Subject: right hand for below-elbow wearers

We run a group of prosthetics clinics. Many of our adult wearers have one working hand and want more than a hook. Please design a five-finger myoelectric hand on its forearm socket, steered by the wearer's own forearm muscles. We expect to fit 200 right hands a year.

It must hold a bottle, pinch small things between thumb, index and middle finger, and hold a key against the side of the index. Changing grip must not need the other hand. We ask for 2.5 kg in a full grip, at least 8 N at each fingertip, and closing within 1.5 s when empty. Every finger and the thumb must stand 20 N at the tip in use, the thumb from the side too. A flat battery must not open the grip. The palm must turn from face down to face up, by the other hand if need be, and stay put with 2.5 kg held 35 mm off the forearm's axis.

Hand and socket together may weigh 1 kg. The hand may be 215 mm long from the wrist and 90 mm wide without its thumb. Our reference wearer has a forearm of 220 mm girth that ends 110 mm below the elbow's axis, an elbow 75 mm across, and an upper arm 75 mm thick. The elbow must still bend by 120 degrees.

Supply is 7.4 V lithium, charged overnight through our usual 5.5 x 2.1 mm barrel plug at 9 to 24 V. A charge must last a day's wear, and the hand must not move while charging. Expect sweat in the socket and dust and splashes outside, but no washing-up.

This is a premium product; weight and reliability come before price. The maker is a small precision workshop for medical aids. It can pay for about ten small tools of finger or palm size, but not for moulds for housings, and two fitters assemble everything by hand.

## Design

**What the arm and the grips ask**

Heights are counted from the socket's rim. The hardest case is 20 N on the middle finger's tip pad, with the finger just off its open end. The wrist must hold 2.5 × 9.81 × 0.035 = 0.86 N m. The socket must not slip under (0.85 + 2.5) × 9.81 = 33 N.

**1. Six motors for ten finger and thumb joints**

- Each finger has a knuckle and a mid joint. A motor for every mid joint would add four drives of about 40 g each. That takes an 850 g arm past 1 kg, and a 13 mm wide segment has no room for them.
- So one motor bends each finger, and a rocker crossing inside the hollow inner segment bends the mid joint along with it.
- The thumb is one rigid link with two motors, for flexion and swivel. A swivel set by hand would save a motor, but the wearer would need the other hand to change grip.

**2. A screw that holds the grip**

- At the open end the mid joint turns 0.85 times as fast as the knuckle. The load therefore works on 69.5 + 0.85 × 38.2 = 102 mm, and 20 N ask 2.04 N m.
- A worm wheel at the knuckle could have about 6 mm radius. Its teeth, 4 mm wide and of module 0.5, would carry 340 N: 340 / (4 × 0.5 × 0.35) = 490 MPa, too much for bronze.
- A cord only pulls. It needs a return spring, which costs the motor part of its force.
- An M4 × 0.7 screw in the palm pushes and pulls a link on the rocker's crank. At about 24% efficiency it can't be driven backwards, so it needs no brake.
- The crank's pin lies 6.1 mm to the side of the rocker's pivot, and the rocker turns 0.78 times as fast as the knuckle, so the arm is 4.8 mm. The screw sees 2040 / 4.8 = 425 N.
- Two 3 × 8 × 3.5 mm thrust bearings with ten balls each take it, one for each direction. Their static rating is estimated at 980 N.
- A fully open finger stands with its crank's flat heel on the knuckle seat. Leaning on the open hand therefore bypasses the screw.

**3. Motors folded behind their screws**

- In line with its screw, the middle finger's motor would end 52 + 31.5 = 84 mm below the knuckle, at 31 mm. The swivel drive crosses there at 29 mm.
- Folded back through two equal gears of module 0.4 and 26 teeth, the whole drive ends 62 mm below the knuckle.
- The shafts lie 10.4 mm apart. That leaves 0.2 mm between the 12 mm motor and the housing.
- Force per finger: 2.35 mN m/A × 1.43 A × 44 × 0.78 = 115 mN m, and × 2π × 0.24 / 0.7 mm = 248 N. With 88% passing the pins, the middle pad presses 248 × 0.88 × 4.8 / 102 = 10 N. At the rated 0.92 A it is 6.6 N, so the motor squeezes briefly and the screw holds.
- Speed: 30,000 / 44 / 60 × 0.7 = 8 mm/s, so 10 mm of stroke take 1.3 s.

**4. Finger pieces**

- The inner segment is hollow A356, 15 mm wide at the root. It turns in bronze bushes on two sleeves, so the middle stays free for the rocker.
- The rocker is 4 mm thick, in stainless 420. Its load of 2.6 N m bends the pivot's eye to 2600 / 19 = 137 MPa.
- The knuckle seat is 7075 aluminium. Rocker and link are pinned with hardened dowels of 2 and 2.5 mm.
- A small torsion spring at the mid joint only takes up play.
- Printed outer segments in three lengths are bonded on steel roots. Rubber pads give the grip.

**5. A thumb that meets two fingers**

- The swivel turns 97 degrees, to a place between index and middle finger.
- Flexion uses the same kind of screw with a 10 mm motor, since a 12 mm one would thicken the thumb. It gives 142 N on at least 9 mm: 142 × 0.88 × 9 / 60 = 19 N at the pad.
- 20 N from the side act at most 63 mm from the swivel's axis, on a crank arm of at least 4.7 mm: 20 × 63 / 4.7 = 268 N on that screw.
- A milled frame carries drive and hinge. The printed body passes the pads' load to it on two ledges; the cover only closes it.

**6. A wrist turned by the other hand**

- The strongest motor here gives 7.5 mN m × 44 × 0.78 = 0.26 N m at stall. It would need a further stage of more than 3:1 in a spigot 15 mm long.
- A greased 40 × 2 O-ring, squeezed by 20%, does the job: 0.6 N/mm × 128 mm × 20 mm = 1.5 N m.
- A pin and a rib stop the turn at -30 and 180 degrees, so the cable can't wind up.
- Four dog-point screws run in a groove of the spigot. They hold the hand on and let it turn.

**7. Holding on to a short forearm**

- A shoulder harness would hold more, but it ties the hand to the other shoulder's movement.
- Instead, two wings of the liner, 25 mm wide, spring over the elbow's 75 mm and close to 64 mm above it. They are thickest at the root.
- The liner nests in the 3 mm socket on two bands, with two screws in each.
- Rubber diaphragms press the two electrodes on the skin and keep sweat out.

**8. Power and wires**

- A bought 7.4 V, 1.1 Ah pack lies on foam in the socket. A 12-way connector in the wrist plate lets the hand come off unopened.
- A plug in the charging jack opens the motors' return.
- The charger gives 8.2 V against the pack's 8.4 V. That costs about an eighth of the charge.
- The thumb's wires pass through the swivel block near both axes, where they move least.

**Making 200 a year**

- Shells, thumb body and cover, outer segments, socket and liner: printed in PA12, which needs no moulds. The liner follows each wearer's scan.
- Inner segments: investment cast, since 800 a year repay a small wax tool; bush seats are reamed in a jig.
- Pads: pressed in NBR in seven small tools, which makes eight with the wax tool.
- Chassis, seats, housings, swivel bracket, swivel block and thumb frame: milled 7075. Guide and bearing seat of each drive are reamed in one set-up, so screw and nut stay in line.
- Wrist plate and socket ring: turned 6061, hard anodised.
- Rockers and finger roots: milled stainless steel.
- Pins, sleeves, lead screws, bushes and drive nuts: turned. Gears: hobbed and case-hardened.
- Links and motor plates: laser-cut 42CrMo4, then reamed. Two reamed holes of one plate fix the gears' centres.
- Bought: gearmotors, bearings, dowels, screws, battery, electrodes, connectors.

**Assembly and service**

1. Build each finger as a module: drive, seat, linkage, segment, spring, tip.
2. Screw the four modules to the chassis, then add swivel, swivel drive, wrist board and wrist plate.
3. Fit the front shell and palm pad, then pin on the finished thumb.
4. Fit the main board, plug the leads, close the back shell.
5. Bond the ring into the socket and screw in the liner with its electrodes. Mate the leads, set the hand on, turn in the four radial screws.
6. Plug in the battery and close its lid.

For service, the radial screws free the hand, and four screws open its back.

**Check against the brief**

- Mass 1 kg: met, 0.85 kg estimated.
- Length 215 mm, width 90 mm: met, 194 and 79 mm.
- Closing in 1.5 s: to be tested; 1.3 s for fingers and swivel at the motors' no-load speed.
- 2.5 kg in a full grip: to be tested. Hung on four bent fingers it is 6 N each. Which bottles the fingers and thumb close round has to be drawn.
- Changing grip without the other hand: to be tested. The swivel has its own motor, but how the wearer's two electrodes choose a grip isn't shown and has to be worked out.
- Pinch with thumb, index and middle finger: to be tested; the swivel ends between the two.
- 8 N at each fingertip: to be tested; 10 N calculated for the longest finger at peak current. With the thumb at 1 A, the controller's 5 A limit leaves four fingers 1 A each, which is 7 N for the longest, so it has to squeeze them in turn.
- 20 N at each tip: to be tested; 425 N, or 268 N from the thumb's side, on bearings estimated at 980 N. There is no overload clutch, so a knock of 45 to 70 N on a bent finger may reach that rating. This stays open: the clinics have to say what knocks a finger must survive, and from 45 N up it needs a clutch or larger bearings.
- Grip without current: met; a screw runs back only above 50% efficiency, and these have about 24%.
- Release without current: missed. The price of screws that lock themselves is that nothing releases the grip without current either. A dead hand may be locked round a rail or someone's fingers, so before any hand goes to a wearer, the four fingers and the thumb need a catch that the other hand can open without current or tools, and that a knock can't. Where each drive parts has to be worked out: a finger's catch must hold the screw's 425 N, yet open by hand while up to 248 N of the motor's squeeze are still on it, and find room beside motor and screw.
- Key grip: partly missed. The swivel presses the thumb pad's flank on the index, with about 13 N, and the pad's face does not lie flat. That flank needs thicker rubber with a flat for the key before the first fitting. With the thumb swivelled by 38 degrees and bent by 37, the index's side lies 90 - 22 - 38 = 30 degrees round from the flank, and the thumb leans 13 degrees away from it. A flat 12 mm long would have to rise by 12 × tan 13° = 2.8 mm toward the tip, on the edge that meets the middle finger in a pinch. The flat's place and height and the thumb's bend have to be worked out for both grips together. The model below still lacks both this thicker flank with its flat and the catches that release the fingers and thumb.
- Palm turn: met, 210 degrees. Holding 0.86 N m: to be tested, 1.5 N m calculated.
- Socket under 33 N: to be tested; about 50 N estimated, and it depends on the skin's friction.
- Reference forearm: met; the liner has its girth and about 5 mm of room beyond its end.
- Elbow bent by 120 degrees: to be tested. The socket is cut back for it, but the arm may press up to 2 mm on the liner, whose edge in the crook has to be cut back by as much first.
- A day's wear: to be tested, about 16 hours estimated. Charging overnight: met, 1.1 / 0.25 = 4.4 h, plus the taper. Measure the charging voltage on the first board. Supply of 9 to 24 V: not shown; the charger's input range and its heat at 24 V have to be worked out.
- No movement while charging: met, since the plug opens the motors' return.
- Dust and splashes: to be tested. Boards are varnished, but the joints have no seals. If grit or water reaches the screws, they need wipers.
- Sweat in the socket: to be tested. The diaphragms seal the electrodes' windows, but sweat outside the liner can run to the battery through the leads' two 8 mm ways, which have to be sealed.
- Price: not costed.

design.py (build123d, millimetres) builds the pieces and their assembly, and ends with product, the parts list, where each made piece names the folder of its shop programs. Part 1 of 3:

FILE: design.py
"""Five-finger myoelectric right hand with six motors, on its forearm socket."""
import math
from bisect import bisect
from collections import namedtuple
from functools import cache
from itertools import accumulate

from build123d import *


X, Y, Z = Vector(1, 0, 0), Vector(0, 1, 0), Vector(0, 0, 1)
SIDES = (1, -1)
ADD, CUT, KEEP = Mode.ADD, Mode.SUBTRACT, Mode.INTERSECT
PITCH = {1.6: 0.35, 2: 0.4, 2.5: 0.45, 3: 0.5, 4: 0.7}  # ISO 261 coarse threads
RUN, SNUG, TIGHT = 0.04, 0.02, 0.03  # off a shaft that runs, off one that locates, onto one that is pressed in
DOWEL_GRIP = 0.02  # off the reamer for a pressed m6 dowel
LOOSE = 0.25  # beside a cast or printed face
LEAD_IN = 0.3
EYE_PLAY = 0.03  # onto the reamer for an eye that runs on a dowel
Bore = namedtuple("Bore", "at along d depth kind blind sink", defaults=("drill", False, 0))  # kind: drill, flat, ream, tap; sink: mouth of a 90 degree countersink

# ---- Fingers. Origin on the knuckle axis, z along the finger, y toward the back of the hand.
FINGERS = {"index": (30, 112.5, 0, 44.5), "middle": (10, 114.5, 0, 48.5), "ring": (-10, 114.5, 3, 44.5), "little": (-29, 105.5, 4, 37.5)}  # x, z, splay, mid joint to tip
KNUCKLE_Y = -9
FINGER_TRAVEL = 90
MID_JOINT = (-7, 31.3)
ROCKER_PIVOT = (-3.5, -4)
ROOT_PIN = (4, -3.5)  # from the mid joint
CRANK = (6.1, -3.8)  # from the rocker's pivot
ROCKER_END = tuple(b + c - d for b, c, d in zip(MID_JOINT, ROOT_PIN, ROCKER_PIVOT))
CRANK_PIN = tuple(d + e for d, e in zip(ROCKER_PIVOT, CRANK))
SIDE_PLAY = 0.1
SEAT_HALF, ROOT_HALF, ROCKER_HALF = 4.6, 3.6, 2
FORK_GAP = ROCKER_HALF + SIDE_PLAY  # half the slot in seat and root
SEAT_TOP, SEAT_BOTTOM, SEAT_BASE_HALF, SEAT_FRONT, SEAT_BACK = -11.5, -15, 6.5, -8, 11
SEAT_SCREW_FRONT, SEAT_SCREW_BACK = SEAT_SCREWS = -5.2, 8.4
SEAT_SCREW_SUNK = 1
EAR_R, EYE_R, ROOT_NOSE_R, ROOT_TOP, ROOT_ROOF = 4, 2.1, 3.3, 4.4, 2.85
CRANK_R, LUG_R = 2.2, 3
OPEN_STOP = CRANK_PIN[1] - CRANK_R  # the floor of the seat's fork, on which an open finger's rocker stands
LINK_WAY = (0.4, 4.6, 1.05)  # its slot for the link: the centres of its ends and their radius
WINDOW_LOW, WINDOW_HIGH = 3, 26.5
ROOT_BROW = (-2.6, 3.6)  # the outer segment's lip comes down to here, between the ears
TANG = (3, 0.6, 4.6, 15)  # half width, front, back, top
PIN_D, ROCKER_PIN_D, PIVOT_D, BUSH_D, BUSH_L, BUSH_FLANGE_D, BUSH_FLANGE_T = 2, 2.5, 3, 4.5, 1.6, 5.3, 0.3
SLEEVE_L, SLEEVE_PILOT = BUSH_L + BUSH_FLANGE_T + 2 * SIDE_PLAY, 0.5  # out of the cheek and into it
SPRING_WIRE, SPRING_R, SPRING_PITCH, SPRING_TURNS, SPRING_SPREAD, SPRING_LEG = 0.45, 2.6, 0.48, 7, 38, 2.6
SPRING_PRELOAD, ARBOR_D = 85, 4.3
HOOK_HOLE_Y, HOOK_HOLE_D, HOOK_HOLE_DEPTH, HOOK_BEND_R = -8.5, 1, 1.5, 0.9
PAD_PROUD = 0.3
# Rows of a skin: z, x0, x1, y0, y1, fullness toward -y and toward +y.
INNER_ROWS = ((-12, -6.8, 6.8, -8.8, 8, 3, 2.8), (0, -7.4, 7.4, -9.2, 8.3, 3, 2.8), (9, -7.3, 7.3, -9.6, 7.2, 3, 2.8), (18, -7, 7, -9.8, 5.6, 3, 2.8),
              (25, -6.8, 6.8, -10.1, 4.6, 3.2, 3), (31, -6.5, 6.5, -11.3, 3.5, 4, 3), (40, -6.2, 6.2, -11.6, 2, 4, 3))
INNER_PAD = ((0, 6.3), (2.6, 7.6), (4.2, 13), (4.9, 20), (3.6, 23.6), (0, 24.4))  # half of its outline
INNER_PAD_FLOOR = -8.6
TIP_SHAPE = ((0, 6.4, -2.6, 10.2), (0.2, 6, -3.2, 8.6), (0.42, 5.6, -4.6, 6.4), (0.68, 5.5, -7.4, 3), (0.88, 5.2, -9.2, -0.4))  # share of the length, half width, front, back
TIP_PAD_L = {48.5: 20.2, 44.5: 18.6, 37.5: 15.2}
TIP_PAD_HALF, TIP_PAD_LEAN = 4.4, 11
TIP_PAD = ((0, 1), (0.6, 0.93), (0.95, 0.65), (1, 0.3), (0.68, 0.07), (0, 0))  # half of its outline, in shares of its half width and length
TIP_PAD_BEVEL, TIP_PAD_BEVEL_H = 1.2, 2.3
TIP_WALL = 1.5

# ---- Screw drive, in the finger's frame
LINK_L, SHEET_T, LINK_SLOT = 19.2, 1.5, 1.6
SCREW_Y, SCREW_D, STROKE = 2.5, 4, 10
NUT_PIN_Z = CRANK_PIN[1] - math.sqrt(LINK_L ** 2 - (SCREW_Y - CRANK_PIN[0]) ** 2)
NUT_D, NUT_TOP, NUT_L, NUT_THREAD = 6, 1.9, 16.5, 15.2
MOTOR_FACE = -52
NUT_OPEN = NUT_PIN_Z - MOTOR_FACE  # from the motor's face to the pin of a retracted nut
BEARING_D, BEARING_W, SHAFT_D = 8, 3.5, 3  # thrust ball bearing F3-8M
BALLS, BALL_D, BALL_TRACK_R, RACE_T = 10, 25.4 / 16, 2.8, 1.1  # a full complement: 980 N static, where a cage of six has 590 N
SHAFT_FLAT, FLAT_START, TAIL_FLAT = 1, 1.8, 1.2
BEARING_SEAT_D, SCREW_BUSH_D, SCREW_BUSH_HEAD = 8.2, 5, 2.5
COLLAR_Z = SCREW_BUSH_HEAD + BEARING_W
COLLAR_D, COLLAR_TOP, THREAD_START, THREAD_END = 4.6, 8.25, 9.6, 22.5  # from the motor's face; the collar is the nut's stop
HUB_D, HUB_L, GEAR_W, GEAR_M, BACKLASH = 7, 3.2, 2.5, 0.4, 0.04
SHAFT_L = FLAT_START + HUB_L + GEAR_W
TAIL_END, TAIL_START, TAIL_FLAT_END, JOURNAL_R = -SHAFT_L - 2.6, 0.6 - SHAFT_L, GEAR_W + 0.3 - SHAFT_L, (SHAFT_D - EYE_PLAY) / 2  # the M3 tail takes the lock nut
Drive = namedtuple("Drive", "teeth d length motor pilot bolt_r")  # motor: its length between gearhead and encoder
FINGER_DRIVE = Drive(26, 12, 31.5, 20, 5, 4.75)
THUMB_DRIVE = Drive(23, 10, 30, 17, 4, 4)
SWIVEL_DRIVE = THUMB_DRIVE._replace(length=33, motor=20)
PLATE_SCREWS = [(s * 5.5, t * 1.8) for s in SIDES for t in SIDES]
MOTOR_SINK = 3.6  # ISO 15065 for M1.6
COLUMN_HALF, FOOT_HALF, FOOT_L, FLANGE_T, PILOT_D, PILOT_H = 4.2, 7.2, 8, 4, 8, 0.8
GEAR_GUARD_R, GEAR_GUARD_WALL = 6.7, 0.8
TONGUE_HALF, TONGUE_Y, HOUSING_FRONT = 3, -4, -3
HOUSING_SCREWS = (-23, -41)
SHELL_SCREW = (3.8, -17)
ENCODER_L, ENCODER_EAR = 2.5, 7.2

# ---- Thumb. Origin on its hinge, z along it, y toward its pads.
SWIVEL_AT = (25.5, -16.5)
SWIVEL_OUT, THUMB_RISE = 22, 27  # from the palm's plane, and from level
SWIVEL_TRAVEL = 97  # to between index and middle finger
SWIVEL_RANGE, THUMB_RANGE = (-SWIVEL_OUT, SWIVEL_TRAVEL - SWIVEL_OUT), (-10, 45)
HINGE = (-6, 33.7)
THUMB_LUG, LUG_HALF, CRANK_SCREW_HEAD = (-10.5, 2.1), 3.2, (3.5, 2)
THUMB_SCREW_Y, THUMB_FACE, THUMB_WEB = -14.6, 47.6, 11.2
THUMB_MOTOR_Y = THUMB_SCREW_Y + GEAR_M * THUMB_DRIVE.teeth
THUMB_NUT_Z = THUMB_LUG[1] + math.sqrt(LINK_L ** 2 - (THUMB_SCREW_Y - THUMB_LUG[0]) ** 2)
BLOCK_HALF, BLOCK_R, BLOCK_BOTTOM, BLOCK_TOP, BLOCK_SLOT = 5.5, 7.5, 26.5, 45.8, (3.5, 31.5, 41.8)
BLOCK_RECESS, BLOCK_RECESS_DEPTH = [(-5.7, 37.6, 0.8), (-10, 37.6, 0.8), (-9, 40.8, 0.8), (-5.7, 41.5, 0.8)], 0.8
FORK_HALF, THUMB_PIN_HALF, THUMB_PIN_HEAD = 7.5, 8.8, 4.6
THUMB_ROWS = ((-11, -9.3, 9.3, -14, 5, 4, 6), (0, -9.4, 9.4, -17.6, 6.6, 3.6, 7), (6, -9.4, 9.4, -19.4, 5.6, 3.2, 6), (12, -9.6, 9.6, -20.4, 1.6, 2.9, 3.4), (22, -10.2, 10.2, -20.6, 1, 2.7, 2.6),
              (36, -10, 10, -20.5, 1.4, 2.6, 2.5), (48, -10.6, 10.6, -21.4, 2.1, 2.6, 2.3), (56, -10.2, 10.2, -21.1, 1.5, 2.6, 2.3), (63, -9.2, 9.2, -19.5, -0.5, 2.5, 2.3),
              (68, -7.4, 7.4, -17.7, -3.4, 2.3, 2.2), (71.5, -4.7, 4.7, -15.6, -7.2, 2.1, 2.1), (73, -1.4, 1.4, -13.2, -10.6, 2, 2))
THUMB_PAD_PROUD, THUMB_PAD_SUNK = 0.5, 0.5
COVER_START, COVER_SEAM = 12.5, ((-9.4, 16), (-10.1, 47), (-12.4, 76))
THUMB_PADS = {"inner": [(-9.75, 29, 3), (-10.1, 44, 1), (8, 43.5), (8, 28.5)], "tip": [(-10.15, 47, 3), (-12.45, 76), (8, 76), (8, 45)]}
COVER_SCREW, COVER_TIP_SCREW, COVER_BOSS_HALF = (7.55, -17.1, 17.4), (-17.6, 64), 5.8
COVER_DRAIN = (-18.4, 38.5)
FRAME_BED, FRAME_FLANGE_T, FRAME_WEB_END = THUMB_SCREW_Y + 4.15, 2.2, 31
BODY_SCREW, FRAME_EAR_HALF, BODY_SEAT = (6.8, 36.4), 8.5, (33, 47)  # x and z; the seat runs between these z
BODY_SEAT_GAP = THUMB_DRIVE.d / 2 + 0.35  # half the way for the motor between its two ledges
GEAR_ROOM_R = GEAR_M * (THUMB_DRIVE.teeth / 2 + 1) + 0.7

# ---- Swivel drive, in the hand's frame
SWIVEL_CRANK, SWIVEL_DRIVE_Z = (5.5, 3.1), 29  # the crank in the block's frame
SWIVEL_DRIVE_Y = KNUCKLE_Y + SCREW_Y
SWIVEL_KEY = (13.5, 21)  # the housing's two screws, in the ends of its tongue, from the motor's face
SWIVEL_D, SWIVEL_BUSH_D, SWIVEL_BUSH_L, SWIVEL_FLANGE_D, SWIVEL_FLANGE_T = 4, 6, 2.8, 7.6, 0.45
COLLAR_R, LOW_COLLAR, HIGH_COLLAR = 8.3, (21.3, 26), (46.3, 49.2)
BRACKET_X, SPINE_X, TIE_WALL = (16.2, 29), 21.5, (2, 39.5)  # the wall's thickness and lower edge
BRACKET_BACK, BRACKET_SPINE, BRACKET_TAB, BRACKET_TABS = -1, -5.4, -9, ((1.4, SPINE_X, 19.1, 23.9), (5, BRACKET_X[0], 44.4, HIGH_COLLAR[1]))
TIE_HOLE = (-6, 42.1)
BRACKET_SCREWS, BRACKET_DOWEL = [(x, z) for z in (21.5, 46.8) for x in (8.9, 13.1)], (3.7, 21.5)

# ---- Palm. Origin on the wrist axis at the socket's rim.
# Its rows go on with the y of the widest line, the radius of the ball of the thumb and how far that sinks toward the wrist's axis,
# the y of the control face, and how near the swivel's axis the hollow for the flexed thumb comes.
PALM_ROWS = ((-12, -25.5, 25.5, -25.5, 25.5, 2.2, 2, 0, 9.4, 20, -22.5, 16), (3, -25.5, 25.5, -25.5, 25.5, 2.2, 2, 0, 9.4, 19, -22.5, 16), (9, -25.5, 25.5, -25.5, 25.2, 2.2, 2, 0, 9.4, 15, -22.5, 16),
             (14, -26.6, 28.1, -24.6, 23.8, 2.3, 2.1, -1, 9.4, 8.5, -23.5, 16), (19, -30.4, 32.4, -24, 21.8, 2.5, 2.4, -2.5, 9.2, 2.2, -27, 16), (27, -34.3, 36.2, -23.6, 19.4, 2.9, 2.9, -4, 9.2, 0, -31, 16),
             (47, -36, 39.4, -22.4, 16.3, 3.5, 3.9, -4.5, 8.7, 0, -31, 8.4), (56, -36.5, 40, -21.7, 15.6, 4, 4.1, -4.5, 7, 0, -31, 11.9),
             (62, -36.8, 40.2, -21.2, 15.2, 4.4, 4.2, -4.5, 3, 0, -31, 13.4), (76, -37.4, 40.3, -20.2, 14.6, 5.5, 4.4, -4.5, -5, 0, -31, 18),
             (90, -37.5, 40, -19.5, 13.8, 6.5, 4.5, -4.5, -8, 0, -31, 20), (98, -37.2, 39.6, -19.3, 11.8, 6.5, 4.3, -4.5, -8, 0, -31, 20), (114, -36.4, 38.4, -19, 3.5, 6.5, 4, -4.5, -8, 0, -31, 20))
THUMB_HOLLOW = (10.8, 2.8)  # half width and fullness
DECK = [(-45, 92.8), (-20.4, 94.5, 3), (-17.4, 102.5, 3), (-2, 102.9, 60), (18, 102.9, 6), (23, 100.9, 6), (45, 100.9)]
SEAM, SEAM_GROOVE = [(1, -5), (1, 11, 8), (-5, 23, 8), (-5, 125)], 0.4
FRONT_WALL, BACK_WALL, PAD_SUNK, RIM_T = 2, 1.6, 0.8, 1.5
PALM_PAD = [(-45, 26), (10.6, 24.6, 0.8), (11.2, 44, 20), (19, 58.4, 12), (45, 58.4), (45, 95.2), (22, 98.2, 8), (16, 100, 8), (-5, 100, 30), (-15, 98.6, 3), (-18.4, 91.8, 3), (-45, 90)]
PALM_PAD_EDGE = [(-9, 20), (-14.4, 58), (-14.8, 105)]
POCKET, POCKET_DRAFT = (15.5, 21, 49.5), 12  # side wall, floor, roof
APRON_T, APRON_Z = 1.2, (26.4, 42.6)  # the side wall goes on past the chassis, and turns in behind the swivel block
GUARD_SPAN = (-36.2, 37.3)  # the knuckle guards' feet blend into the deck, but not past its ends
GUARD_ROWS = ((-14, -9.4, 9.4, 11.4, 18.4, 5, 2.2), (-12, -8.4, 8.4, 11.4, 17.7, 5, 2.2), (-10.4, -7.1, 7.1, 11.4, 17.1, 5, 2.2), (-8, -6.6, 6.6, 11.4, 16.4, 5, 2.2),
              (-2, -6, 6, 11.4, 14.6, 4, 2.2), (1.5, -4.6, 4.6, 11.4, 13.6, 3, 2.4), (3.4, -1.6, 1.6, 11.7, 12.8, 2, 2))
PALM_SCREWS, PALM_SCREW_Y, PALM_PAD_HOLE = ((-19, 89), (19, 91)), -18.2, 3.6
FRONT_SCREWS, INSERT_D, INSERT_L = ((-10, 47.4), (1, 47.4)), 3, 3  # from inside, over the main board's edge
BOSS_D, BOSS_FLOOR = 6.6, 2
HEEL_DRAIN = Bore((-21.5, 8, 18), (-2, 1, -1), 1.5, 6)
CONTROL_Z, LAMP_X, JACK_X, SWITCH_X, CONTROL_FACE = 6.2, -11, -3.8, 6.9, -22.5
LAMP_Z = 7.2

# ---- Chassis and boards
CHASSIS_BACK, CHASSIS_FRONT, CHASSIS_LOW_FRONT = -12.1, -16.2, -17.5
LEG_X, LEG_HALF, LEG_TOP, LEG_CHAMFER_TOP, ARCH_TOP = 17, 3, 16, 22, 11.2
FOOT_SCREW_Y = (-5.5, 1)
FOOT_SCREWS = [(s * LEG_X, y) for s in SIDES for y in FOOT_SCREW_Y]
BOARD_Y, BOARD_T, BOARD_HALF, BOARD_BOTTOM, BOARD_TOP = 4, 1.2, 25, 10.5, 44
BOARD_LOW_SCREWS = [(s * LEG_X, 13.5) for s in SIDES]
BOARD_POST = (26.7, 41)
FINGER_SOCKETS = {name: (18.6 - 10.4 * n, 39) for n, name in enumerate(FINGERS)}
THUMB_SOCKET, SWIVEL_SOCKET, POWER_SOCKET, ELECTRODE_SOCKET = (21.6, 32.3), (21.6, 22.4), (5.2, 17.6), (-8.4, 14)
BATTERY_PADS = ((-0.9, 13.9), (-0.9, 15.7), (-3.6, 15.7), (-6.3, 15.7), (-6.3, 13.9))
FEED_PADS = ((6.3, 13.9), (6.3, 15.7), (1.4, 15.7), (3.7, 15.7), (3.7, 13.9))
WRIST_BOARD_HALF, WRIST_BOARD_Z, CHARGER_TAB = 13.6, (1.8, 17.2), (-19, 0.6, 24.2)
WRIST_BOARD_SCREWS = ((-10, 13.4), (10, 13.4))

# ---- Wrist and socket
SOCKET_L = 250  # to above the elbow's condyles
SOCKET_SHAPE = ((26.8, -1.2), (28.3, -24), (30.2, -45), (32.3, -66), (34.3, -87), (40.4, -130), (45.8, -165), (48.2, -205), (48.8, -SOCKET_L))
SOCKET_WALL = 3
SPIGOT_D, SPIGOT_L, WIRE_WELL, BULKHEAD_T = 44, 15, 26, 2.5
WRIST_SOCKET, WRIST_SOCKET_Z = (21, 9, 2.1), (-19, -9)  # width, depth and corner; mouth and potted back
DOG_D, DOG_L, SOCKET_SCREW_L = 2, 1.75, 6  # ISO 4028 M3
RIM_R, RING_D, RING_L, RADIAL_Z = 25.3, 50.5, 16, -9.3
RADIAL_ANGLES = (45, 135, 225, 315)
WRIST_RANGE = (-30, 180)  # from palm down, through thumb up, to palm up
GROOVE_R, DOG_GROOVE_W = 20.4, 2.3  # the floor of the spigot's two grooves
FRICTION_RING, FRICTION_Z, FRICTION_GROOVE_W = (40, 2), -4.6, 2.6  # O-ring ISO 3601 40 x 2, squeezed by 20%
STOP_PIN, STOP_PIN_R, STOP_PIN_SUNK, STOP_RIB = (3, 10), 17.5, 5.5, (15.5, 4.5)  # the socket's rib: inner radius and height
BATTERY, BATTERY_Z, BATTERY_ANGLE, BATTERY_BACK = (44, 30, 20), -51, 62, -18.5  # two 103036 cells
CUSHION, CUSHION_FITTED = (26, 8, 3), 2.1  # squeezed by 30%, with room for the cells to swell
BATTERY_PLUG = (3, 5)  # how deep its mouth is sunk, and how far above the middle
INLINE_X = 23  # the electrodes' plugs lie on both sides of its box
LID_SIZE, LID_T, LID_SCREW_Z = (38, 35), 1.4, 14.6
LINER_SHAPE = ((24, -104), (33.6, -130), (37.5, -160), (37.5, -195), (41, -227), (33.8, -241), (37, -SOCKET_L))  # it narrows again above the condyles
LINER_BANDS = ((-124, -134), (-199, -210))  # where it nests in the socket
LINER_WALL, LINER_SCREW_ANGLES = 2.5, ((45, 135), (250, 290))  # in each band
WING_SWELL = (0, 0, 2.5, 0.5, 0)  # added outside its wall at each bend of its side: the wings taper from root to tip
# Trim lines in (y, z). The elbow's axis lies at z = -222; the crook is cut back for an upper arm of 75 mm, bent by 120 degrees.
CROOK_TRIM, ELBOW_TRIM, BRIM_R = [(60, -139), (38, -154, 30)], -226, 0.8
SOCKET_TRIM = [(24, -176, 30), (24, -SOCKET_L, 5), (-38, -SOCKET_L, 6), (-41, ELBOW_TRIM, 3)]
LINER_TRIM = [(12, -202, 30), (11, -SOCKET_L, 9), (-14, -SOCKET_L, 9), (-17, -198, 9), (-30, -198, 4), (-31, ELBOW_TRIM, 5)]
BACK_BAND_Y = -33  # the band at the elbow stays behind this, clear of the wings
ELECTRODE, ELECTRODE_R, ELECTRODE_Z = (7, 18, 27), 33, -170
DIAPHRAGM_SEAT, DIAPHRAGM_T, DIAPHRAGM_FREE, DIAPHRAGM_LAND, DIAPHRAGM_PLAY = 38, 1, 3, 2.5, 0.5


# ---- Features
def block(x0, x1, y0, y1, z0, z1, mode=ADD):
    with Locations(((x0 + x1) / 2, (y0 + y1) / 2, (z0 + z1) / 2)):
        Box(abs(x1 - x0), abs(y1 - y0), abs(z1 - z0), mode=mode)


def rod(at, along, d, length, mode=ADD):
    with Locations(Plane(at, z_dir=along)):
        Cylinder(d / 2, length, align=(Align.CENTER, Align.CENTER, Align.MIN), mode=mode)


def cone(at, along, d0, d1, length, mode=ADD):
    with Locations(Plane(at, z_dir=along)):
        Cone(d0 / 2, d1 / 2, length, align=(Align.CENTER, Align.CENTER, Align.MIN), mode=mode)


def outline(corners):
    """A polygon; a corner's third number is its radius."""
    points = [c[:2] for c in corners]
    turn = sum(a[0] * b[1] - a[1] * b[0] for a, b in zip(points, points[1:] + points[:1]))
    with BuildSketch(mode=Mode.PRIVATE) as sketch:
        Polygon(*(points if turn > 0 else points[::-1]), align=None)
        for u, v, radius in (c for c in corners if len(c) > 2):
            fillet(sketch.vertices().sort_by_distance((u, v, 0))[0], radius)
    return sketch.sketch


def oblong(u0, u1, v0, v1, radius):
    return outline([(u0, v0, radius), (u1, v0, radius), (u1, v1, radius), (u0, v1, radius)])


def lobes(*circles):
    """Circles (u, v, radius), each joined to the next by their tangents."""
    with BuildSketch(mode=Mode.PRIVATE) as sketch:
        for u, v, radius in circles:
            with Locations((u, v)):
                Circle(radius)
        for a, b in zip(circles, circles[1:]):
            way, spread = math.atan2(b[1] - a[1], b[0] - a[0]), math.acos((a[2] - b[2]) / math.dist(a[:2], b[:2]))
            Polygon(*[(c[0] + c[2] * math.cos(way + s * spread), c[1] + c[2] * math.sin(way + s * spread)) for c, s in ((a, -1), (b, -1), (b, 1), (a, 1))], align=None)
    return sketch.sketch


def oval(half):
    """A smooth outline, symmetric about u = 0."""
    return Face(Wire([Edge.make_spline([Vector(u, v) for u, v in (*half, *((-u, v) for u, v in half[-2:0:-1]))], periodic=True)]))


def prism(sketch, axis, start, end, mode=ADD):
    """Extrudes along "x" a sketch in (y, z), along "y" one in (x, z), along "z" one in (x, y)."""
    plane, way = {"x": (Plane.YZ.offset(start), X), "y": (Plane.XZ.offset(-start), Y), "z": (Plane.XY.offset(start), Z)}[axis]
    return extrude(plane.location * sketch, amount=abs(end - start), dir=way * math.copysign(1, end - start), mode=mode)


def turned(profile, mode=ADD):
    """Revolves (radius, z) corners, or a sketch of them, about z."""
    return revolve(Plane.XZ.location * (outline(profile) if isinstance(profile, list) else profile), Axis.Z, mode=mode)


def flanged_profile(outside, inside, length, flange_d, flange_t):
    """A bush; z = 0 is the face that its flange stops on."""
    return [(inside / 2, -length), (outside / 2 - 0.15, -length), (outside / 2, LEAD_IN - length), (outside / 2, 0), (flange_d / 2, 0), (flange_d / 2, flange_t), (inside / 2, flange_t)]


def drilled_depth(hole):
    return hole.depth + 2 * PITCH[hole.d] if hole.kind == "tap" and hole.blind else hole.depth


def bores(holes):
    cutters = []
    for hole in holes:
        r = hole.d / 2
        mouth = [(hole.sink / 2, 0), (r, hole.sink / 2 - r)] if hole.sink else [(r, 0)]
        floor = [(0, hole.depth)]
        if hole.kind == "tap" and hole.blind:
            core, deep = r - PITCH[hole.d] / 2, drilled_depth(hole)
            floor = [(core, hole.depth), (core, deep), (0, deep + core * math.tan(math.radians(20)))]
        profile = Face(Wire.make_polygon([(u, 0, v) for u, v in ((0, 0), *mouth, (r, hole.depth), *floor)]))
        cutters.append(facing(hole.at, hole.along) * Solid.revolve(profile, 360, Axis.Z))
    if cutters:
        add(cutters, mode=CUT)


def gear_outline(module, teeth):
    """20 degree involute teeth, the first on +x."""
    pitch_r, pressure = module * teeth / 2, math.radians(20)
    base, root, tip = pitch_r * math.cos(pressure), pitch_r - 1.25 * module, pitch_r + module
    involute = lambda r: math.tan(math.acos(min(base / r, 1))) - math.acos(min(base / r, 1))
    half = lambda r: (math.pi * module / 2 - BACKLASH) / (2 * pitch_r) + involute(pitch_r) - involute(r)
    spot = lambda r, k, s: Vector(r, 0).rotate(Axis.Z, 360 * k / teeth + s * math.degrees(half(r)))
    edges = []
    for k in range(teeth):
        for s in SIDES:
            edges += [Edge.make_line(spot(root, k, s), spot(base, k, s)), Edge.make_three_point_arc(*(spot(r, k, s) for r in (base, pitch_r, tip)))]
        edges += [Edge.make_three_point_arc(*(spot(tip, k, s) for s in (-1, 0, 1))), Edge.make_line(spot(root, k, 1), spot(root, k + 1, -1))]
    return Face(Wire(edges))


# ---- Skins
def even(rows, count):
    """Rows at even steps, on curves that pass through the given ones and never overshoot them."""
    steps = [math.hypot(b[0] - a[0], max(abs(v - u) for u, v in zip(a[1:5], b[1:5]))) for a, b in zip(rows, rows[1:])]
    rates = [[(v - u) / h for u, v in zip(a, b)] for a, b, h in zip(rows, rows[1:], steps)]
    slopes = [rates[0], *([2 * p * q / (p + q) if p * q > 0 else 0 for p, q in zip(a, b)] for a, b in zip(rates, rates[1:])), rates[-1]]
    out = []
    for i in range(count):
        s, k = i * sum(steps) / (count - 1), 0
        while k < len(steps) - 1 and s > steps[k]:
            s, k = s - steps[k], k + 1
        t, h = s / steps[k], steps[k]
        out.append(tuple((1 + 2 * t) * (1 - t) ** 2 * a + t * (1 - t) ** 2 * h * p + t * t * (3 - 2 * t) * b + t * t * (t - 1) * h * q for a, b, p, q in zip(rows[k], rows[k + 1], slopes[k], slopes[k + 1])))
    return out


def blend(a, b, width):
    return min(a, b) - max(width - abs(a - b), 0) ** 2 / (4 * width)


@cache
def section(row, around):
    """Points at even steps round a row's outline, from the middle of its +y side."""
    z, x0, x1, y0, y1, front, back = row[:7]
    centre, mid, half = (x0 + x1) / 2, row[7] if len(row) > 7 else (y0 + y1) / 2, (x1 - x0) / 2

    def outside(x, y):
        deep, n = (y1 - mid, back) if y > mid else (mid - y0, front)
        gap = ((abs((x - centre) / half) ** n + abs((y - mid) / deep) ** n) ** (1 / n) - 1) * deep
        if len(row) > 7:
            ball, sunk, face, reach = row[8:]
            wide, n = THUMB_HOLLOW
            gap = blend(gap, math.dist((x, y), [u * (1 - sunk / math.hypot(*SWIVEL_AT)) for u in SWIVEL_AT]) - ball, 6)
            hollow = (max(SWIVEL_AT[0] + reach + wide - x, 0) ** n + abs(y - SWIVEL_AT[1]) ** n) ** (1 / n) - wide
            gap = -blend(blend(-gap, hollow, 2), y - face, 1)
        return gap > 0

    fine = []
    for k in range(241):
        dx, dy, low, high = -half * math.sin(k * math.pi / 120), (y1 - y0) / 2 * math.cos(k * math.pi / 120), 0, 2
        for _ in range(18):
            r = (low + high) / 2
            low, high = (low, r) if outside(centre + r * dx, mid + r * dy) else (r, high)
        fine.append((centre + r * dx, mid + r * dy))
    run = [0, *accumulate(map(math.dist, fine, fine[1:]))]
    spots = [(bisect(run, s := run[-1] * k / around) - 1, s) for k in range(around)]
    return [Vector(*(a + (b - a) * (s - run[i]) / (run[i + 1] - run[i]) for a, b in zip(fine[i], fine[i + 1])), z) for i, s in spots]


@cache
def skin(rows, wall=0.0, count=14, around=24):
    """The smooth solid through the rows, a wall's thickness further in."""
    grid, wires, step = [section(row, around) for row in even(rows, count)], [], around // 4
    grid[1:-1] = [[(a + 4 * b + c) / 6 for a, b, c in zip(*rings)] for rings in zip(grid, grid[1:], grid[2:])]
    for i, ring in enumerate(grid):
        below, above = grid[max(i - 1, 0)], grid[min(i + 1, count - 1)]
        normals = [(ring[(k + 1) % around] - ring[k - 1]).cross(above[k] - below[k]).normalized() for k in range(around)]
        lift = -wall * sum(n.Z for n in normals) / around
        points = 2 * [p + Z * lift - Vector(n.X, n.Y) * ((wall + lift * n.Z) / (1 - n.Z ** 2)) for p, n in zip(ring, normals)]
        way = lambda k: (8 * (points[k + 1] - points[k - 1]) - points[k + 2] + points[k - 2]) / 12
        wires.append(Wire([Edge.make_spline(points[k:k + step + 1], [way(k), way(k + step)], parameters=list(range(step + 1)), scale=False) for k in range(step // 2, around, step)]))
    return Solid.make_loft(wires)


def palm_skin(wall=0.0):
    return skin(PALM_ROWS, wall, 34, 64)


def thumb_skin(wall=0.0):
    return skin(THUMB_ROWS, wall, 30, 24)


def tip_rows(length):
    """A shorter fingertip curls less far toward the palm."""
    lag = 7 * (1 - length / max(TIP_PAD_L))
    return [(share * length, -half, half, front + lag * share ** 2, back + lag * share ** 2, 2.7, 2.4) for share, half, front, back in TIP_SHAPE]


def tip_skin(length, wall=0.0):
    rows = tip_rows(length)
    z, _, half, front, back = rows[-1][:5]
    for f in (0.85, 0.55, 0.16):
        rise = (length - z) * math.sqrt(1 - f * f)
        y, deep = (front + back) / 2 - 0.25 * rise, f * (back - front) / 2
        rows.append((z + rise, -half * f ** 0.85, half * f ** 0.85, y - deep, y + deep, 2 + 0.7 * f, 2 + 0.4 * f))
    return skin(tuple(rows), wall, 34, 16)


# ---- Places
def facing(at, way):
    """A place whose z points that way: the way a screw's head looks."""
    return Plane(at, z_dir=way).location


def across(yz, x, side=1):
    return facing((side * x, *yz), X * side)


def point(place, *at):
    return (place * Pos(*at)).position if at else place.position


def heading(place, way):
    return point(place, *way) - place.position


FINGER_AT = {name: Pos(x, KNUCKLE_Y, z) * Rot(0, -splay, 0) for name, (x, z, splay, _) in FINGERS.items()}
BLOCK_AT = Pos(*SWIVEL_AT) * Rot(0, 0, 90 - SWIVEL_OUT)
THUMB_ON_BLOCK = Pos(0, *HINGE) * Rot(90 - THUMB_RISE, 0, 0)
BLOCK_LUG = tuple(point(THUMB_ON_BLOCK, 0, *THUMB_LUG))[1:]
BACK_SCREWS = [*(point(FINGER_AT[name], SHELL_SCREW[0], SEAT_BACK, SHELL_SCREW[1]) for name in ("middle", "ring")), *(Vector(x, BOARD_Y + BOARD_T, z) for x, z in BOARD_LOW_SCREWS)]


def cross_hole(yz, half, d, kind="ream"):
    return Bore((half, *yz), -X, d, 2 * half, kind)


def counterbores(yz, half, floor, d, kind="flat"):
    return [Bore((s * half, *yz), X * -s, d, half - floor, kind, True) for s in SIDES]


def swivel_nut_x(angle):
    """Where the swivel's nut stands with the thumb so far out of the palm's plane."""
    crank = Vector(SWIVEL_AT) + Vector(SWIVEL_CRANK).rotate(Axis.Z, 90 - angle)
    return crank.X - math.sqrt(LINK_L ** 2 - (SWIVEL_DRIVE_Y - crank.Y) ** 2)


SWIVEL_FACE, SWIVEL_STROKE = swivel_nut_x(0) - NUT_OPEN, swivel_nut_x(SWIVEL_TRAVEL) - swivel_nut_x(0)
SWIVEL_DRIVE_AT = Plane((SWIVEL_FACE, SWIVEL_DRIVE_Y, SWIVEL_DRIVE_Z), Y, X).location


# ---- Finger
PIVOTS = (((0, 0), SEAT_HALF), (MID_JOINT, ROOT_HALF))
INNER_HOLES = [hole for at, half in PIVOTS for hole in (cross_hole(at, 7.5, BUSH_D), *counterbores(at, 7.5, half + SIDE_PLAY + BUSH_L, BUSH_FLANGE_D + 0.2))]
SPRING_WRAP = 360 * SPRING_TURNS + 180 - SPRING_SPREAD
SPRING_HALF = SPRING_PITCH * SPRING_WRAP / 720
HOOK_HOLE = Bore((-SPRING_HALF, HOOK_HOLE_Y, WINDOW_HIGH), -Z, HOOK_HOLE_D, HOOK_HOLE_DEPTH, blind=True)


def inner_segment_core():
    """The room for seat, rocker and root; it widens toward the knuckle."""
    with BuildPart() as core:
        prism(outline([(-7.2, -3), (-7.2, 38), (0.6, 38), (5.9, 3, 10), (5.9, -3)]), "x", -ROOT_HALF - LOOSE, ROOT_HALF + LOOSE)
        fillet([e for e in core.edges() if abs((e % 0.5).Z) > 0.9], 0.5)
        prism(outline([(-14, -20), (-14, WINDOW_LOW), (-7.7, WINDOW_LOW), (-5.5, 8), (4.4, 8), (5.9, -2), (14, -2), (14, -20)]), "x", -SEAT_HALF - LOOSE, SEAT_HALF + LOOSE)
        prism(outline([(-8.1, WINDOW_LOW), (-7.2, 8.2), (-7.2, WINDOW_LOW)]), "x", -FORK_GAP - LOOSE, FORK_GAP + LOOSE)  # the rocker's belly at half travel
    return core.part


def inner_segment_outside():
    y, z = MID_JOINT
    with BuildSketch() as side:
        add(outline([(-12, WINDOW_HIGH - 2), (-12, 6), (-9.2, 1), (-7.6, -10.9, 7), (7.4, -10.9, 7), (9.2, 1), (9.2, z + 1), (y, z + 1), (y - EAR_R + 0.1, z - 0.8), (y - EAR_R + 0.6, WINDOW_HIGH - 2)]))
        add(lobes((y, z, EAR_R)))
    with BuildPart() as segment:
        add(skin(INNER_ROWS))
        prism(side.sketch, "x", -9, 9, KEEP)
        block(-ROOT_HALF - LOOSE, ROOT_HALF + LOOSE, -14, -6, WINDOW_HIGH, 38, CUT)
        prism(oval(INNER_PAD), "y", -14, INNER_PAD_FLOOR, CUT)
    return segment.part


def make_inner_segment(holes=(*INNER_HOLES, HOOK_HOLE)):
    with BuildPart() as segment:
        add(inner_segment_outside())
        add(inner_segment_core(), mode=CUT)
        bores(holes)
    return segment.part


def make_inner_pad():
    with BuildPart() as pad:
        add(skin(INNER_ROWS, -PAD_PROUD))
        prism(oval(INNER_PAD), "y", -14, INNER_PAD_FLOOR, KEEP)
    return pad.part


def tip_pad_floor(length):
    """The plane that a fingertip's pad is bonded on, from the pad's upper end; its z looks out of the finger."""
    return Plane((0, -6.6 + 7 * (1 - length / max(TIP_PAD_L)), length - 1), x_dir=X, z_dir=(-Y).rotate(Axis.X, TIP_PAD_LEAN))


def tip_pad_room(length):
    with BuildPart() as room:
        for height, inset in ((0, TIP_PAD_BEVEL), (TIP_PAD_BEVEL_H, 0), (8, 0)):
            long, half = TIP_PAD_L[length] - 2 * inset, TIP_PAD_HALF - inset
            with BuildSketch(tip_pad_floor(length).offset(height)):
                add(oval([(u * half, -inset - v * long) for u, v in TIP_PAD]))
        loft(ruled=True)
    return room.part


def make_outer_segment(length):
    half, front, back, top = TANG
    with BuildPart() as hollow:
        add(skin(tuple(tip_rows(length)), TIP_WALL, 10, 16))
        block(-9, 9, -12, 12, top, 0.8 * length, KEEP)
        with Locations(tip_pad_floor(length)):
            block(-9, 9, -length, 0, -TIP_WALL, 9, CUT)
    with BuildPart() as segment:
        add(tip_skin(length))
        add(hollow.part, mode=CUT)
        prism(outline([(-8, -1), (-8, ROOT_BROW[1]), ROOT_BROW, (front, ROOT_TOP), (4.7, ROOT_TOP, 2.9), (4.7, 1.4), (14, 1.4), (14, -1)]), "x", -9, 9, CUT)
        for s in SIDES:
            prism(outline([(s * (ROOT_HALF - 1), ROOT_TOP - 1.2), (s * ROOT_HALF, ROOT_TOP), (s * 9, ROOT_TOP), (s * 9, ROOT_TOP - 1.2)]), "y", -8, front, CUT)
        block(-ROOT_HALF - LOOSE, ROOT_HALF + LOOSE, front, back + 0.6, 0, ROOT_TOP, CUT)
        block(-half - LOOSE, half + LOOSE, front - LOOSE, back + LOOSE, 0, top + 0.5, CUT)
        prism(outline([(front - 1.6, ROOT_TOP - 0.5), (front, ROOT_TOP + 1.1), (front, ROOT_TOP - 0.5)]), "x", -half - LOOSE, half + LOOSE, CUT)
        add(tip_pad_room(length), mode=CUT)
    return segment.part


def make_tip_pad(length):
    with BuildPart() as pad:
        add(tip_skin(length, -PAD_PROUD))
        add(tip_pad_room(length), mode=KEEP)
    return pad.part


ROOT_HOLES = [cross_hole((0, 0), ROOT_HALF, PIVOT_D - RUN - TIGHT), cross_hole(ROOT_PIN, ROOT_HALF, PIN_D - DOWEL_GRIP)]


def make_finger_root(holes=ROOT_HOLES):
    half, front, back, top = TANG
    with BuildPart() as root:
        prism(lobes((0, 0, ROOT_NOSE_R), (*ROOT_PIN, EYE_R)), "x", -ROOT_HALF, ROOT_HALF)
        prism(outline([(-3.2, 0.6), ROOT_BROW, (front, ROOT_TOP), (back, ROOT_TOP), (back, 1), (ROOT_PIN[0] + 2, ROOT_PIN[1] + 0.6)]), "x", -ROOT_HALF, ROOT_HALF)
        prism(outline([(front, ROOT_TOP), (front, top, 1), (back, top, 1), (back, ROOT_TOP)]), "x", -half, half)
        block(-FORK_GAP, FORK_GAP, -8, 8, -8, ROOT_ROOF, CUT)
        bores(holes)
    return root.part


ROCKER_HOLES = [cross_hole((0, 0), ROCKER_HALF, ROCKER_PIN_D + EYE_PLAY), cross_hole(CRANK, ROCKER_HALF, PIN_D - DOWEL_GRIP), cross_hole(ROCKER_END, ROCKER_HALF, PIN_D + EYE_PLAY)]
ROCKER_FORK, ROCKER_FORK_RISE = 2.5, 0.16  # the floor of the link's slot: below the pivot, and its slope toward the crank


def make_rocker(holes=ROCKER_HOLES):
    with BuildPart() as rocker:
        prism(lobes((*CRANK, CRANK_R), (0, 0, 2.8), (ROCKER_END[0] + 1.1, ROCKER_END[1] - 4.5, 1.6), (*ROCKER_END, EYE_R)), "x", -ROCKER_HALF, ROCKER_HALF)
        fillet(rocker.edges().filter_by(Axis.X).sort_by_distance((0, 2.8, 1.4))[0], 3.2)
        y, z = CRANK  # the flat heel of the crank
        prism(outline([(0, -2.6), (y - CRANK_R, z - CRANK_R), (y + CRANK_R, z - CRANK_R, 0.6), (y + CRANK_R, z)]), "x", -ROCKER_HALF, ROCKER_HALF)
        prism(outline([(-5, -9), *((y, ROCKER_FORK_RISE * y - ROCKER_FORK) for y in (-5, 10)), (10, -9)]), "x", -LINK_SLOT / 2, LINK_SLOT / 2, CUT)
        bores(holes)
    return rocker.part


SEAT_HOLES = [cross_hole((0, 0), SEAT_HALF, 2, "tap"), *counterbores((0, 0), SEAT_HALF, SEAT_HALF - SLEEVE_PILOT, PIVOT_D - RUN + SNUG, "ream"),
              cross_hole(ROCKER_PIVOT, SEAT_HALF, ROCKER_PIN_D - DOWEL_GRIP),
              *(hole for y in SEAT_SCREWS for hole in (Bore((0, y, SEAT_TOP), -Z, 2.2, SEAT_TOP - SEAT_BOTTOM), Bore((0, y, SEAT_TOP), -Z, 4, SEAT_SCREW_SUNK, "flat", True)))]


def seat_base(gap=0.0):
    half = SEAT_BASE_HALF + gap
    return outline([(-half, SEAT_FRONT - gap, 4), (half, SEAT_FRONT - gap, 4), (half, SEAT_BACK + gap, 2), (-half, SEAT_BACK + gap, 2)])


def make_knuckle_seat(holes=SEAT_HOLES):
    with BuildPart() as seat:
        prism(lobes((*ROCKER_PIVOT, 2.7), (-3.2, 0.2, LUG_R), (0, 0, LUG_R)), "x", -SEAT_HALF, SEAT_HALF)
        prism(outline([(-2.6, 0), (2.9, 0.7), (6.2, OPEN_STOP), (6.2, SEAT_TOP), (-2.6, SEAT_TOP)]), "x", -SEAT_HALF, SEAT_HALF)
        block(-FORK_GAP, FORK_GAP, -9, 9, OPEN_STOP, 5, CUT)
        block(-FORK_GAP - 1, FORK_GAP + 1, -9, -2.4, -1.6, 5, CUT)
        prism(seat_base(), "z", SEAT_BOTTOM, SEAT_TOP)
        rod((0, SCREW_Y, SEAT_BOTTOM), Z, PILOT_D, PILOT_H + 0.2, CUT)
        prism(lobes(*((0, y, LINK_WAY[2]) for y in LINK_WAY[:2])), "z", SEAT_BOTTOM, OPEN_STOP, CUT)
        bores(holes)
    return seat.part


def ring_profile(outside, inside, length, edge):
    return [(inside / 2, 0), (outside / 2 - edge, 0), (outside / 2, edge), (outside / 2, length - edge), (outside / 2 - edge, length), (inside / 2, length)]


PIVOT_BUSH = flanged_profile(BUSH_D + TIGHT, PIVOT_D, BUSH_L, BUSH_FLANGE_D, BUSH_FLANGE_T)
SWIVEL_BUSH = flanged_profile(SWIVEL_BUSH_D + TIGHT, SWIVEL_D, SWIVEL_BUSH_L, SWIVEL_FLANGE_D, SWIVEL_FLANGE_T)
SCREW_BUSH = flanged_profile(SCREW_BUSH_D + TIGHT, SHAFT_D, SHEET_T - 0.15, BEARING_SEAT_D - SNUG, SCREW_BUSH_HEAD)  # its head pilots the motor plate in the housing

PIVOT_SLEEVE = ring_profile(PIVOT_D - RUN, 2.05, SLEEVE_L + SLEEVE_PILOT, 0.05)
ARBOR_HALF = FORK_GAP - 0.03
SPRING_ARBOR = ring_profile(ARBOR_D, PIVOT_D, 2 * ARBOR_HALF, 0.1)
JOINT_PIN = ring_profile(PIVOT_D - RUN, 2, 2 * (ROOT_HALF + SLEEVE_L), 0.1)  # tapped M2


def make_ring(profile):
    with BuildPart() as ring:
        turned(profile)
    return ring.part


HOOK_TIP = (HOOK_HOLE_Y + (HOOK_HOLE_D - SPRING_WIRE) / 2 - MID_JOINT[0], WINDOW_HIGH - HOOK_HOLE_DEPTH + 0.1 - MID_JOINT[1])
HOOK_START = Vector(0, -SPRING_R).rotate(Axis.Z, SPRING_SPREAD)
HOOK_KNEE = HOOK_START + Vector(1, math.tan(math.radians(SPRING_SPREAD))) * (HOOK_TIP[0] - HOOK_START.X)


def hooked_leg():
    """In (y, z): from the coil to the knee, and down into the hole."""
    with BuildLine(mode=Mode.PRIVATE) as leg:
        FilletPolyline(HOOK_START, HOOK_KNEE, HOOK_TIP, radius=HOOK_BEND_R)
    return leg.wire()


def make_finger_spring():
    """One leg lies along the roof of the root's slot, the other is hooked into a hole in the inner segment's wall."""
    path = Plane.YZ.offset(0.02 - SPRING_HALF).location * hooked_leg()
    with BuildPart() as spring:
        half = SPRING_HALF + SPRING_WIRE / 2
        rod((-half, 0, 0), X, 2 * SPRING_R + SPRING_WIRE + 0.02, 2 * half)
        rod((-half, 0, 0), X, 2 * SPRING_R - SPRING_WIRE - 0.02, 2 * half, CUT)
        rod((SPRING_HALF - 0.02, 0, SPRING_R), -Y, SPRING_WIRE, SPRING_LEG)
        with BuildSketch(Plane(path @ 0, z_dir=path % 0)):
            Circle(SPRING_WIRE / 2)
        sweep(path=path)
    return spring.part


# ---- Screw drive
LINK_HOLES = [Bore((0, y, SHEET_T), -Z, d, SHEET_T, "ream") for y, d in ((0, PIN_D - DOWEL_GRIP), (LINK_L, PIN_D + EYE_PLAY))]


def make_drive_link(holes=LINK_HOLES):
    with BuildPart() as link:
        prism(lobes((0, 0, EYE_R), (0, LINK_L / 2, 1.5), (0, LINK_L, EYE_R)), "z", 0, SHEET_T)
        bores(holes)
    return link.part


NUT_HOLES = [cross_hole((0, 0), NUT_D / 2, PIN_D + EYE_PLAY)]
NUT_PROFILE = [(r, z - NUT_L) for r, z in ring_profile(NUT_D - RUN, SCREW_D - PITCH[SCREW_D], NUT_L + NUT_TOP, LEAD_IN)]


def make_drive_nut():
    with BuildPart() as nut:
        turned(NUT_PROFILE)
        rod((0, 0, -NUT_L), Z, SCREW_D, NUT_THREAD, CUT)
        block(-LINK_SLOT / 2, LINK_SLOT / 2, -NUT_D, NUT_D, -EYE_R - 0.2, NUT_TOP, CUT)
        bores(NUT_HOLES)
    return nut.part


SCREW_RELIEF_R = 1.5
SCREW_PROFILE = [(0, TAIL_END), (JOURNAL_R - LEAD_IN, TAIL_END), (JOURNAL_R, TAIL_END + LEAD_IN), (JOURNAL_R, COLLAR_Z), (COLLAR_D / 2, COLLAR_Z), (COLLAR_D / 2, COLLAR_TOP),
                 (SCREW_RELIEF_R, COLLAR_TOP), (SCREW_RELIEF_R, THREAD_START), (SCREW_D / 2, THREAD_START), (SCREW_D / 2, THREAD_END - 0.5), (SCREW_D / 2 - 0.5, THREAD_END), (0, THREAD_END)]


def make_lead_screw():
    with BuildPart() as screw:
        turned(SCREW_PROFILE)
        block(TAIL_FLAT, 3, -3, 3, TAIL_END, TAIL_FLAT_END, CUT)
    return screw.part


HUB_HOLES = [Bore((HUB_D / 2, 0, -HUB_L / 2), -X, 2, HUB_D / 2, "tap")]


def make_spur_gear(drive):
    with BuildPart() as gear:
        rod((0, 0, 0), -Z, HUB_D, HUB_L)
        prism(gear_outline(GEAR_M, drive.teeth), "z", -HUB_L - GEAR_W, -HUB_L)
        rod((0, 0, 0), -Z, SHAFT_D, HUB_L + GEAR_W, CUT)
        bores(HUB_HOLES)
    return gear.part


def make_screw_gear(drive):
    """It lies between the outer thrust bearing and the lock nut, keyed by its D bore."""
    with BuildPart() as gear:
        prism(gear_outline(GEAR_M, drive.teeth), "z", 0, GEAR_W)
        with BuildSketch():
            Circle(SHAFT_D / 2)
            with Locations((TAIL_FLAT + SNUG + 1, 0)):
                Rectangle(2, SHAFT_D, mode=CUT)
        extrude(amount=GEAR_W, mode=CUT)
    return gear.part


def plate_holes(drive):
    """The two reamed holes fix the gears' centres."""
    centres = GEAR_M * drive.teeth
    return [Bore((0, 0, 0), Z, SCREW_BUSH_D, SHEET_T, "ream"), Bore((0, centres, 0), Z, drive.pilot, SHEET_T, "ream"), *(Bore((x, y, 0), Z, 1.8, SHEET_T) for x, y in PLATE_SCREWS),
            *(Bore((s * drive.bolt_r, centres, 0), Z, 1.8, SHEET_T, sink=MOTOR_SINK) for s in SIDES)]


def foot_outline(gap, *far):
    """Round the plate screws, about the lead screw's axis; far are the corners toward the motor, on the +x side."""
    half = [(COLUMN_HALF + gap / 4, -COLUMN_HALF - gap), (FOOT_HALF + gap, -2.85 - 0.6 * gap, 1.6 + gap), *far]
    return outline(half + [(-c[0], *c[1:]) for c in half[::-1]])


def make_motor_plate(drive, holes=None):
    centres = GEAR_M * drive.teeth
    far = (6.8, centres + GEAR_GUARD_R, 6.7) if drive is FINGER_DRIVE else (6.4, centres + 3.4, 3.4)
    with BuildPart() as plate:
        prism(foot_outline(0.1, (FOOT_HALF + 0.1, 2.4), far), "z", 0, SHEET_T)
        bores(plate_holes(drive) if holes is None else holes)
    return plate.part


def make_gear_guard():
    """A hood over a finger motor's gear, which keeps the leads out and the grease in."""
    with BuildPart() as guard:
        for r, depth, mode in ((GEAR_GUARD_R, SHAFT_L + 0.4 + GEAR_GUARD_WALL, ADD), (GEAR_GUARD_R - GEAR_GUARD_WALL, SHAFT_L + 0.4, CUT)):
            rod((0, 0, -SHEET_T), -Z, 2 * r, depth - SHEET_T, mode)
            block(-r, r, -GEAR_GUARD_R, 0, -depth, -SHEET_T, mode)
    return guard.part


def guide_holes(y, face, way, length):
    """The nut's guide, the seat of bush and thrust bearing and the plate's threads, all from the motor's face."""
    return [Bore((0, y, face), way, NUT_D, length, "ream"), Bore((0, y, face), way, BEARING_SEAT_D, COLLAR_Z + 0.3, "ream", True, BEARING_SEAT_D + 2 * LEAD_IN),
            *(Bore((u, y + v, face), way, 1.6, 5.2, "tap", True) for u, v in PLATE_SCREWS)]


def bearing_window(face, way, y0, y1):
    """Opens the seat's wall where it would be only a skin."""
    prism(outline([(-2.8, face), (-2.8, face + way * 7.9, 1.6), (2.8, face + way * 7.9, 1.6), (2.8, face)]), "y", y0, y1, CUT)


HOUSING_THREAD = SCREW_Y - TONGUE_Y - 2.5
HOUSING_HOLES = [*guide_holes(SCREW_Y, MOTOR_FACE, Z, SEAT_BOTTOM + PILOT_H - MOTOR_FACE),
                 *(Bore((0, TONGUE_Y, z), Y, 2, HOUSING_THREAD, "tap") for z in HOUSING_SCREWS),
                 *(Bore((0, y, SEAT_BOTTOM), -Z, 2, FLANGE_T, "tap") for y in SEAT_SCREWS),
                 Bore((SHELL_SCREW[0], SEAT_BACK, SHELL_SCREW[1]), -Y, 2, 4.7, "tap", True)]
FOOT_CHAMFER = ((COLUMN_HALF, HOUSING_FRONT), (FOOT_HALF, 0))
GUIDE_PLAY = 0.05
GUIDE_R = PIN_D / 2 + GUIDE_PLAY
OVERRUN = 0.2  # the closed stop lies 2 degrees beyond the controller's limit


def make_drive_housing(holes=HOUSING_HOLES):
    back = SCREW_Y + COLUMN_HALF
    with BuildPart() as housing:
        half = [(FOOT_HALF, MOTOR_FACE), (FOOT_HALF, MOTOR_FACE + FOOT_L, 0.5), (COLUMN_HALF, MOTOR_FACE + FOOT_L, 2.2), (COLUMN_HALF, SEAT_BOTTOM - FLANGE_T, 2.2), (SEAT_BASE_HALF, SEAT_BOTTOM - FLANGE_T), (SEAT_BASE_HALF, SEAT_BOTTOM)]
        prism(outline(half + [(-c[0], *c[1:]) for c in half[::-1]]), "y", HOUSING_FRONT, back)
        for s in SIDES:
            prism(outline([(s * x, y) for x, y in (*FOOT_CHAMFER, (FOOT_HALF, HOUSING_FRONT))]), "z", MOTOR_FACE, MOTOR_FACE + FOOT_L + 2.2, CUT)
        block(-TONGUE_HALF, TONGUE_HALF, TONGUE_Y, HOUSING_FRONT, MOTOR_FACE, SEAT_BOTTOM)
        prism(outline([(-SEAT_BASE_HALF, -7.4, 3.9), (SEAT_BASE_HALF, -7.4, 3.9), (SEAT_BASE_HALF, SEAT_BACK, 1), (-SEAT_BASE_HALF, SEAT_BACK, 1)]), "z", SEAT_BOTTOM - FLANGE_T, SEAT_BOTTOM)
        rod((0, SCREW_Y, SEAT_BOTTOM), Z, PILOT_D - 0.1, PILOT_H)
        prism(lobes((SCREW_Y, NUT_PIN_Z - OVERRUN, GUIDE_R), (SCREW_Y, NUT_PIN_Z + STROKE + OVERRUN, GUIDE_R)), "x", -8, 8, CUT)
        bearing_window(MOTOR_FACE, 1, SCREW_Y, back)
        bores(holes)
    return housing.part


# ---- Thumb
BODY_SCREWS = [(s * BODY_SCREW[0], FRAME_BED - FRAME_FLANGE_T, BODY_SCREW[1]) for s in SIDES]
FRAME_HOLES = [cross_hole((0, 0), FORK_HALF, PIVOT_D), cross_hole(COVER_SCREW[1:], COVER_BOSS_HALF, 1.6, "tap"),
               *guide_holes(THUMB_SCREW_Y, THUMB_FACE, -Z, THUMB_FACE - THUMB_WEB + 1), *(Bore(at, Y, 1.8, FRAME_FLANGE_T) for at in BODY_SCREWS)]
THUMB_NUT_OPEN = THUMB_FACE - NUT_OPEN


def cover_boss(gap, mode):
    half, z = COVER_BOSS_HALF, COVER_SCREW[2]
    block(-half, half, THUMB_SCREW_Y - COLUMN_HALF - gap, THUMB_SCREW_Y, z - 1.8 - gap, z + 1.8 + gap, mode)


def make_thumb_frame(holes=FRAME_HOLES):
    """A channel: the fork's cheeks run on as webs beside the motor, on a flange that reaches to the foot."""
    y, top, low, under = THUMB_SCREW_Y, FRAME_BED, THUMB_SCREW_Y - COLUMN_HALF, FRAME_BED - FRAME_FLANGE_T
    gap, foot = BLOCK_HALF + SIDE_PLAY, THUMB_FACE - FOOT_L
    with BuildPart() as frame:
        prism(lobes((0, 0, 3.8), (under + 5.2, THUMB_WEB, 5.2)), "x", -FORK_HALF, FORK_HALF)
        prism(outline([(under, THUMB_WEB - 1), (under, foot), (top, foot), (top, FRAME_WEB_END, 6), (-2.2, 13, 12), (2.6, 2.6)]), "x", -FORK_HALF, FORK_HALF)
        prism(oblong(-FRAME_EAR_HALF, FRAME_EAR_HALF, BODY_SEAT[0], foot, 0.8), "y", under, top)
        prism(oblong(-gap, gap, -9, THUMB_WEB - 1, 1.6), "y", -20, 9, CUT)
        block(-gap, gap, top, 9, 0, foot, CUT)
        prism(outline([(top, THUMB_WEB - 1), (low + 3, THUMB_WEB - 1), (low, THUMB_WEB + 4.4), (low, THUMB_FACE), (top, THUMB_FACE)]), "x", -COLUMN_HALF, COLUMN_HALF)
        cover_boss(0, ADD)
        prism(Pos(0, y) * foot_outline(0, (FOOT_HALF, top - y)), "z", THUMB_FACE - FOOT_L, THUMB_FACE)
        bearing_window(THUMB_FACE, -1, low, top)
        prism(lobes((0, 8, 1.6), (0, 17.8, 1.6)), "y", y, 0, CUT)
        prism(lobes((y, THUMB_NUT_OPEN, GUIDE_R), (y, THUMB_NUT_OPEN - STROKE - OVERRUN, GUIDE_R)), "x", -8, 8, CUT)
        bores(holes)
    return frame.part


def swivel_clearance(flexed):
    """Collar, bracket and the pocket's floor, as the thumb's heel sees them over its whole swivel."""
    floor, top = POCKET[1] + 0.6, BLOCK_BOTTOM + 0.3
    with BuildPart() as room:
        rod((0, 0, 10), Z, 22, top - 10)
        block(-20, 2, -20, 20, 0, 40, CUT)
        turned([(0, 10), (13.1, 10), (13.1, floor, 1.8), (COLLAR_R + 0.6, floor), (COLLAR_R + 0.6, top), (0, top)])
    return (THUMB_ON_BLOCK * Rot(-flexed, 0, 0)).inverse() * room.part
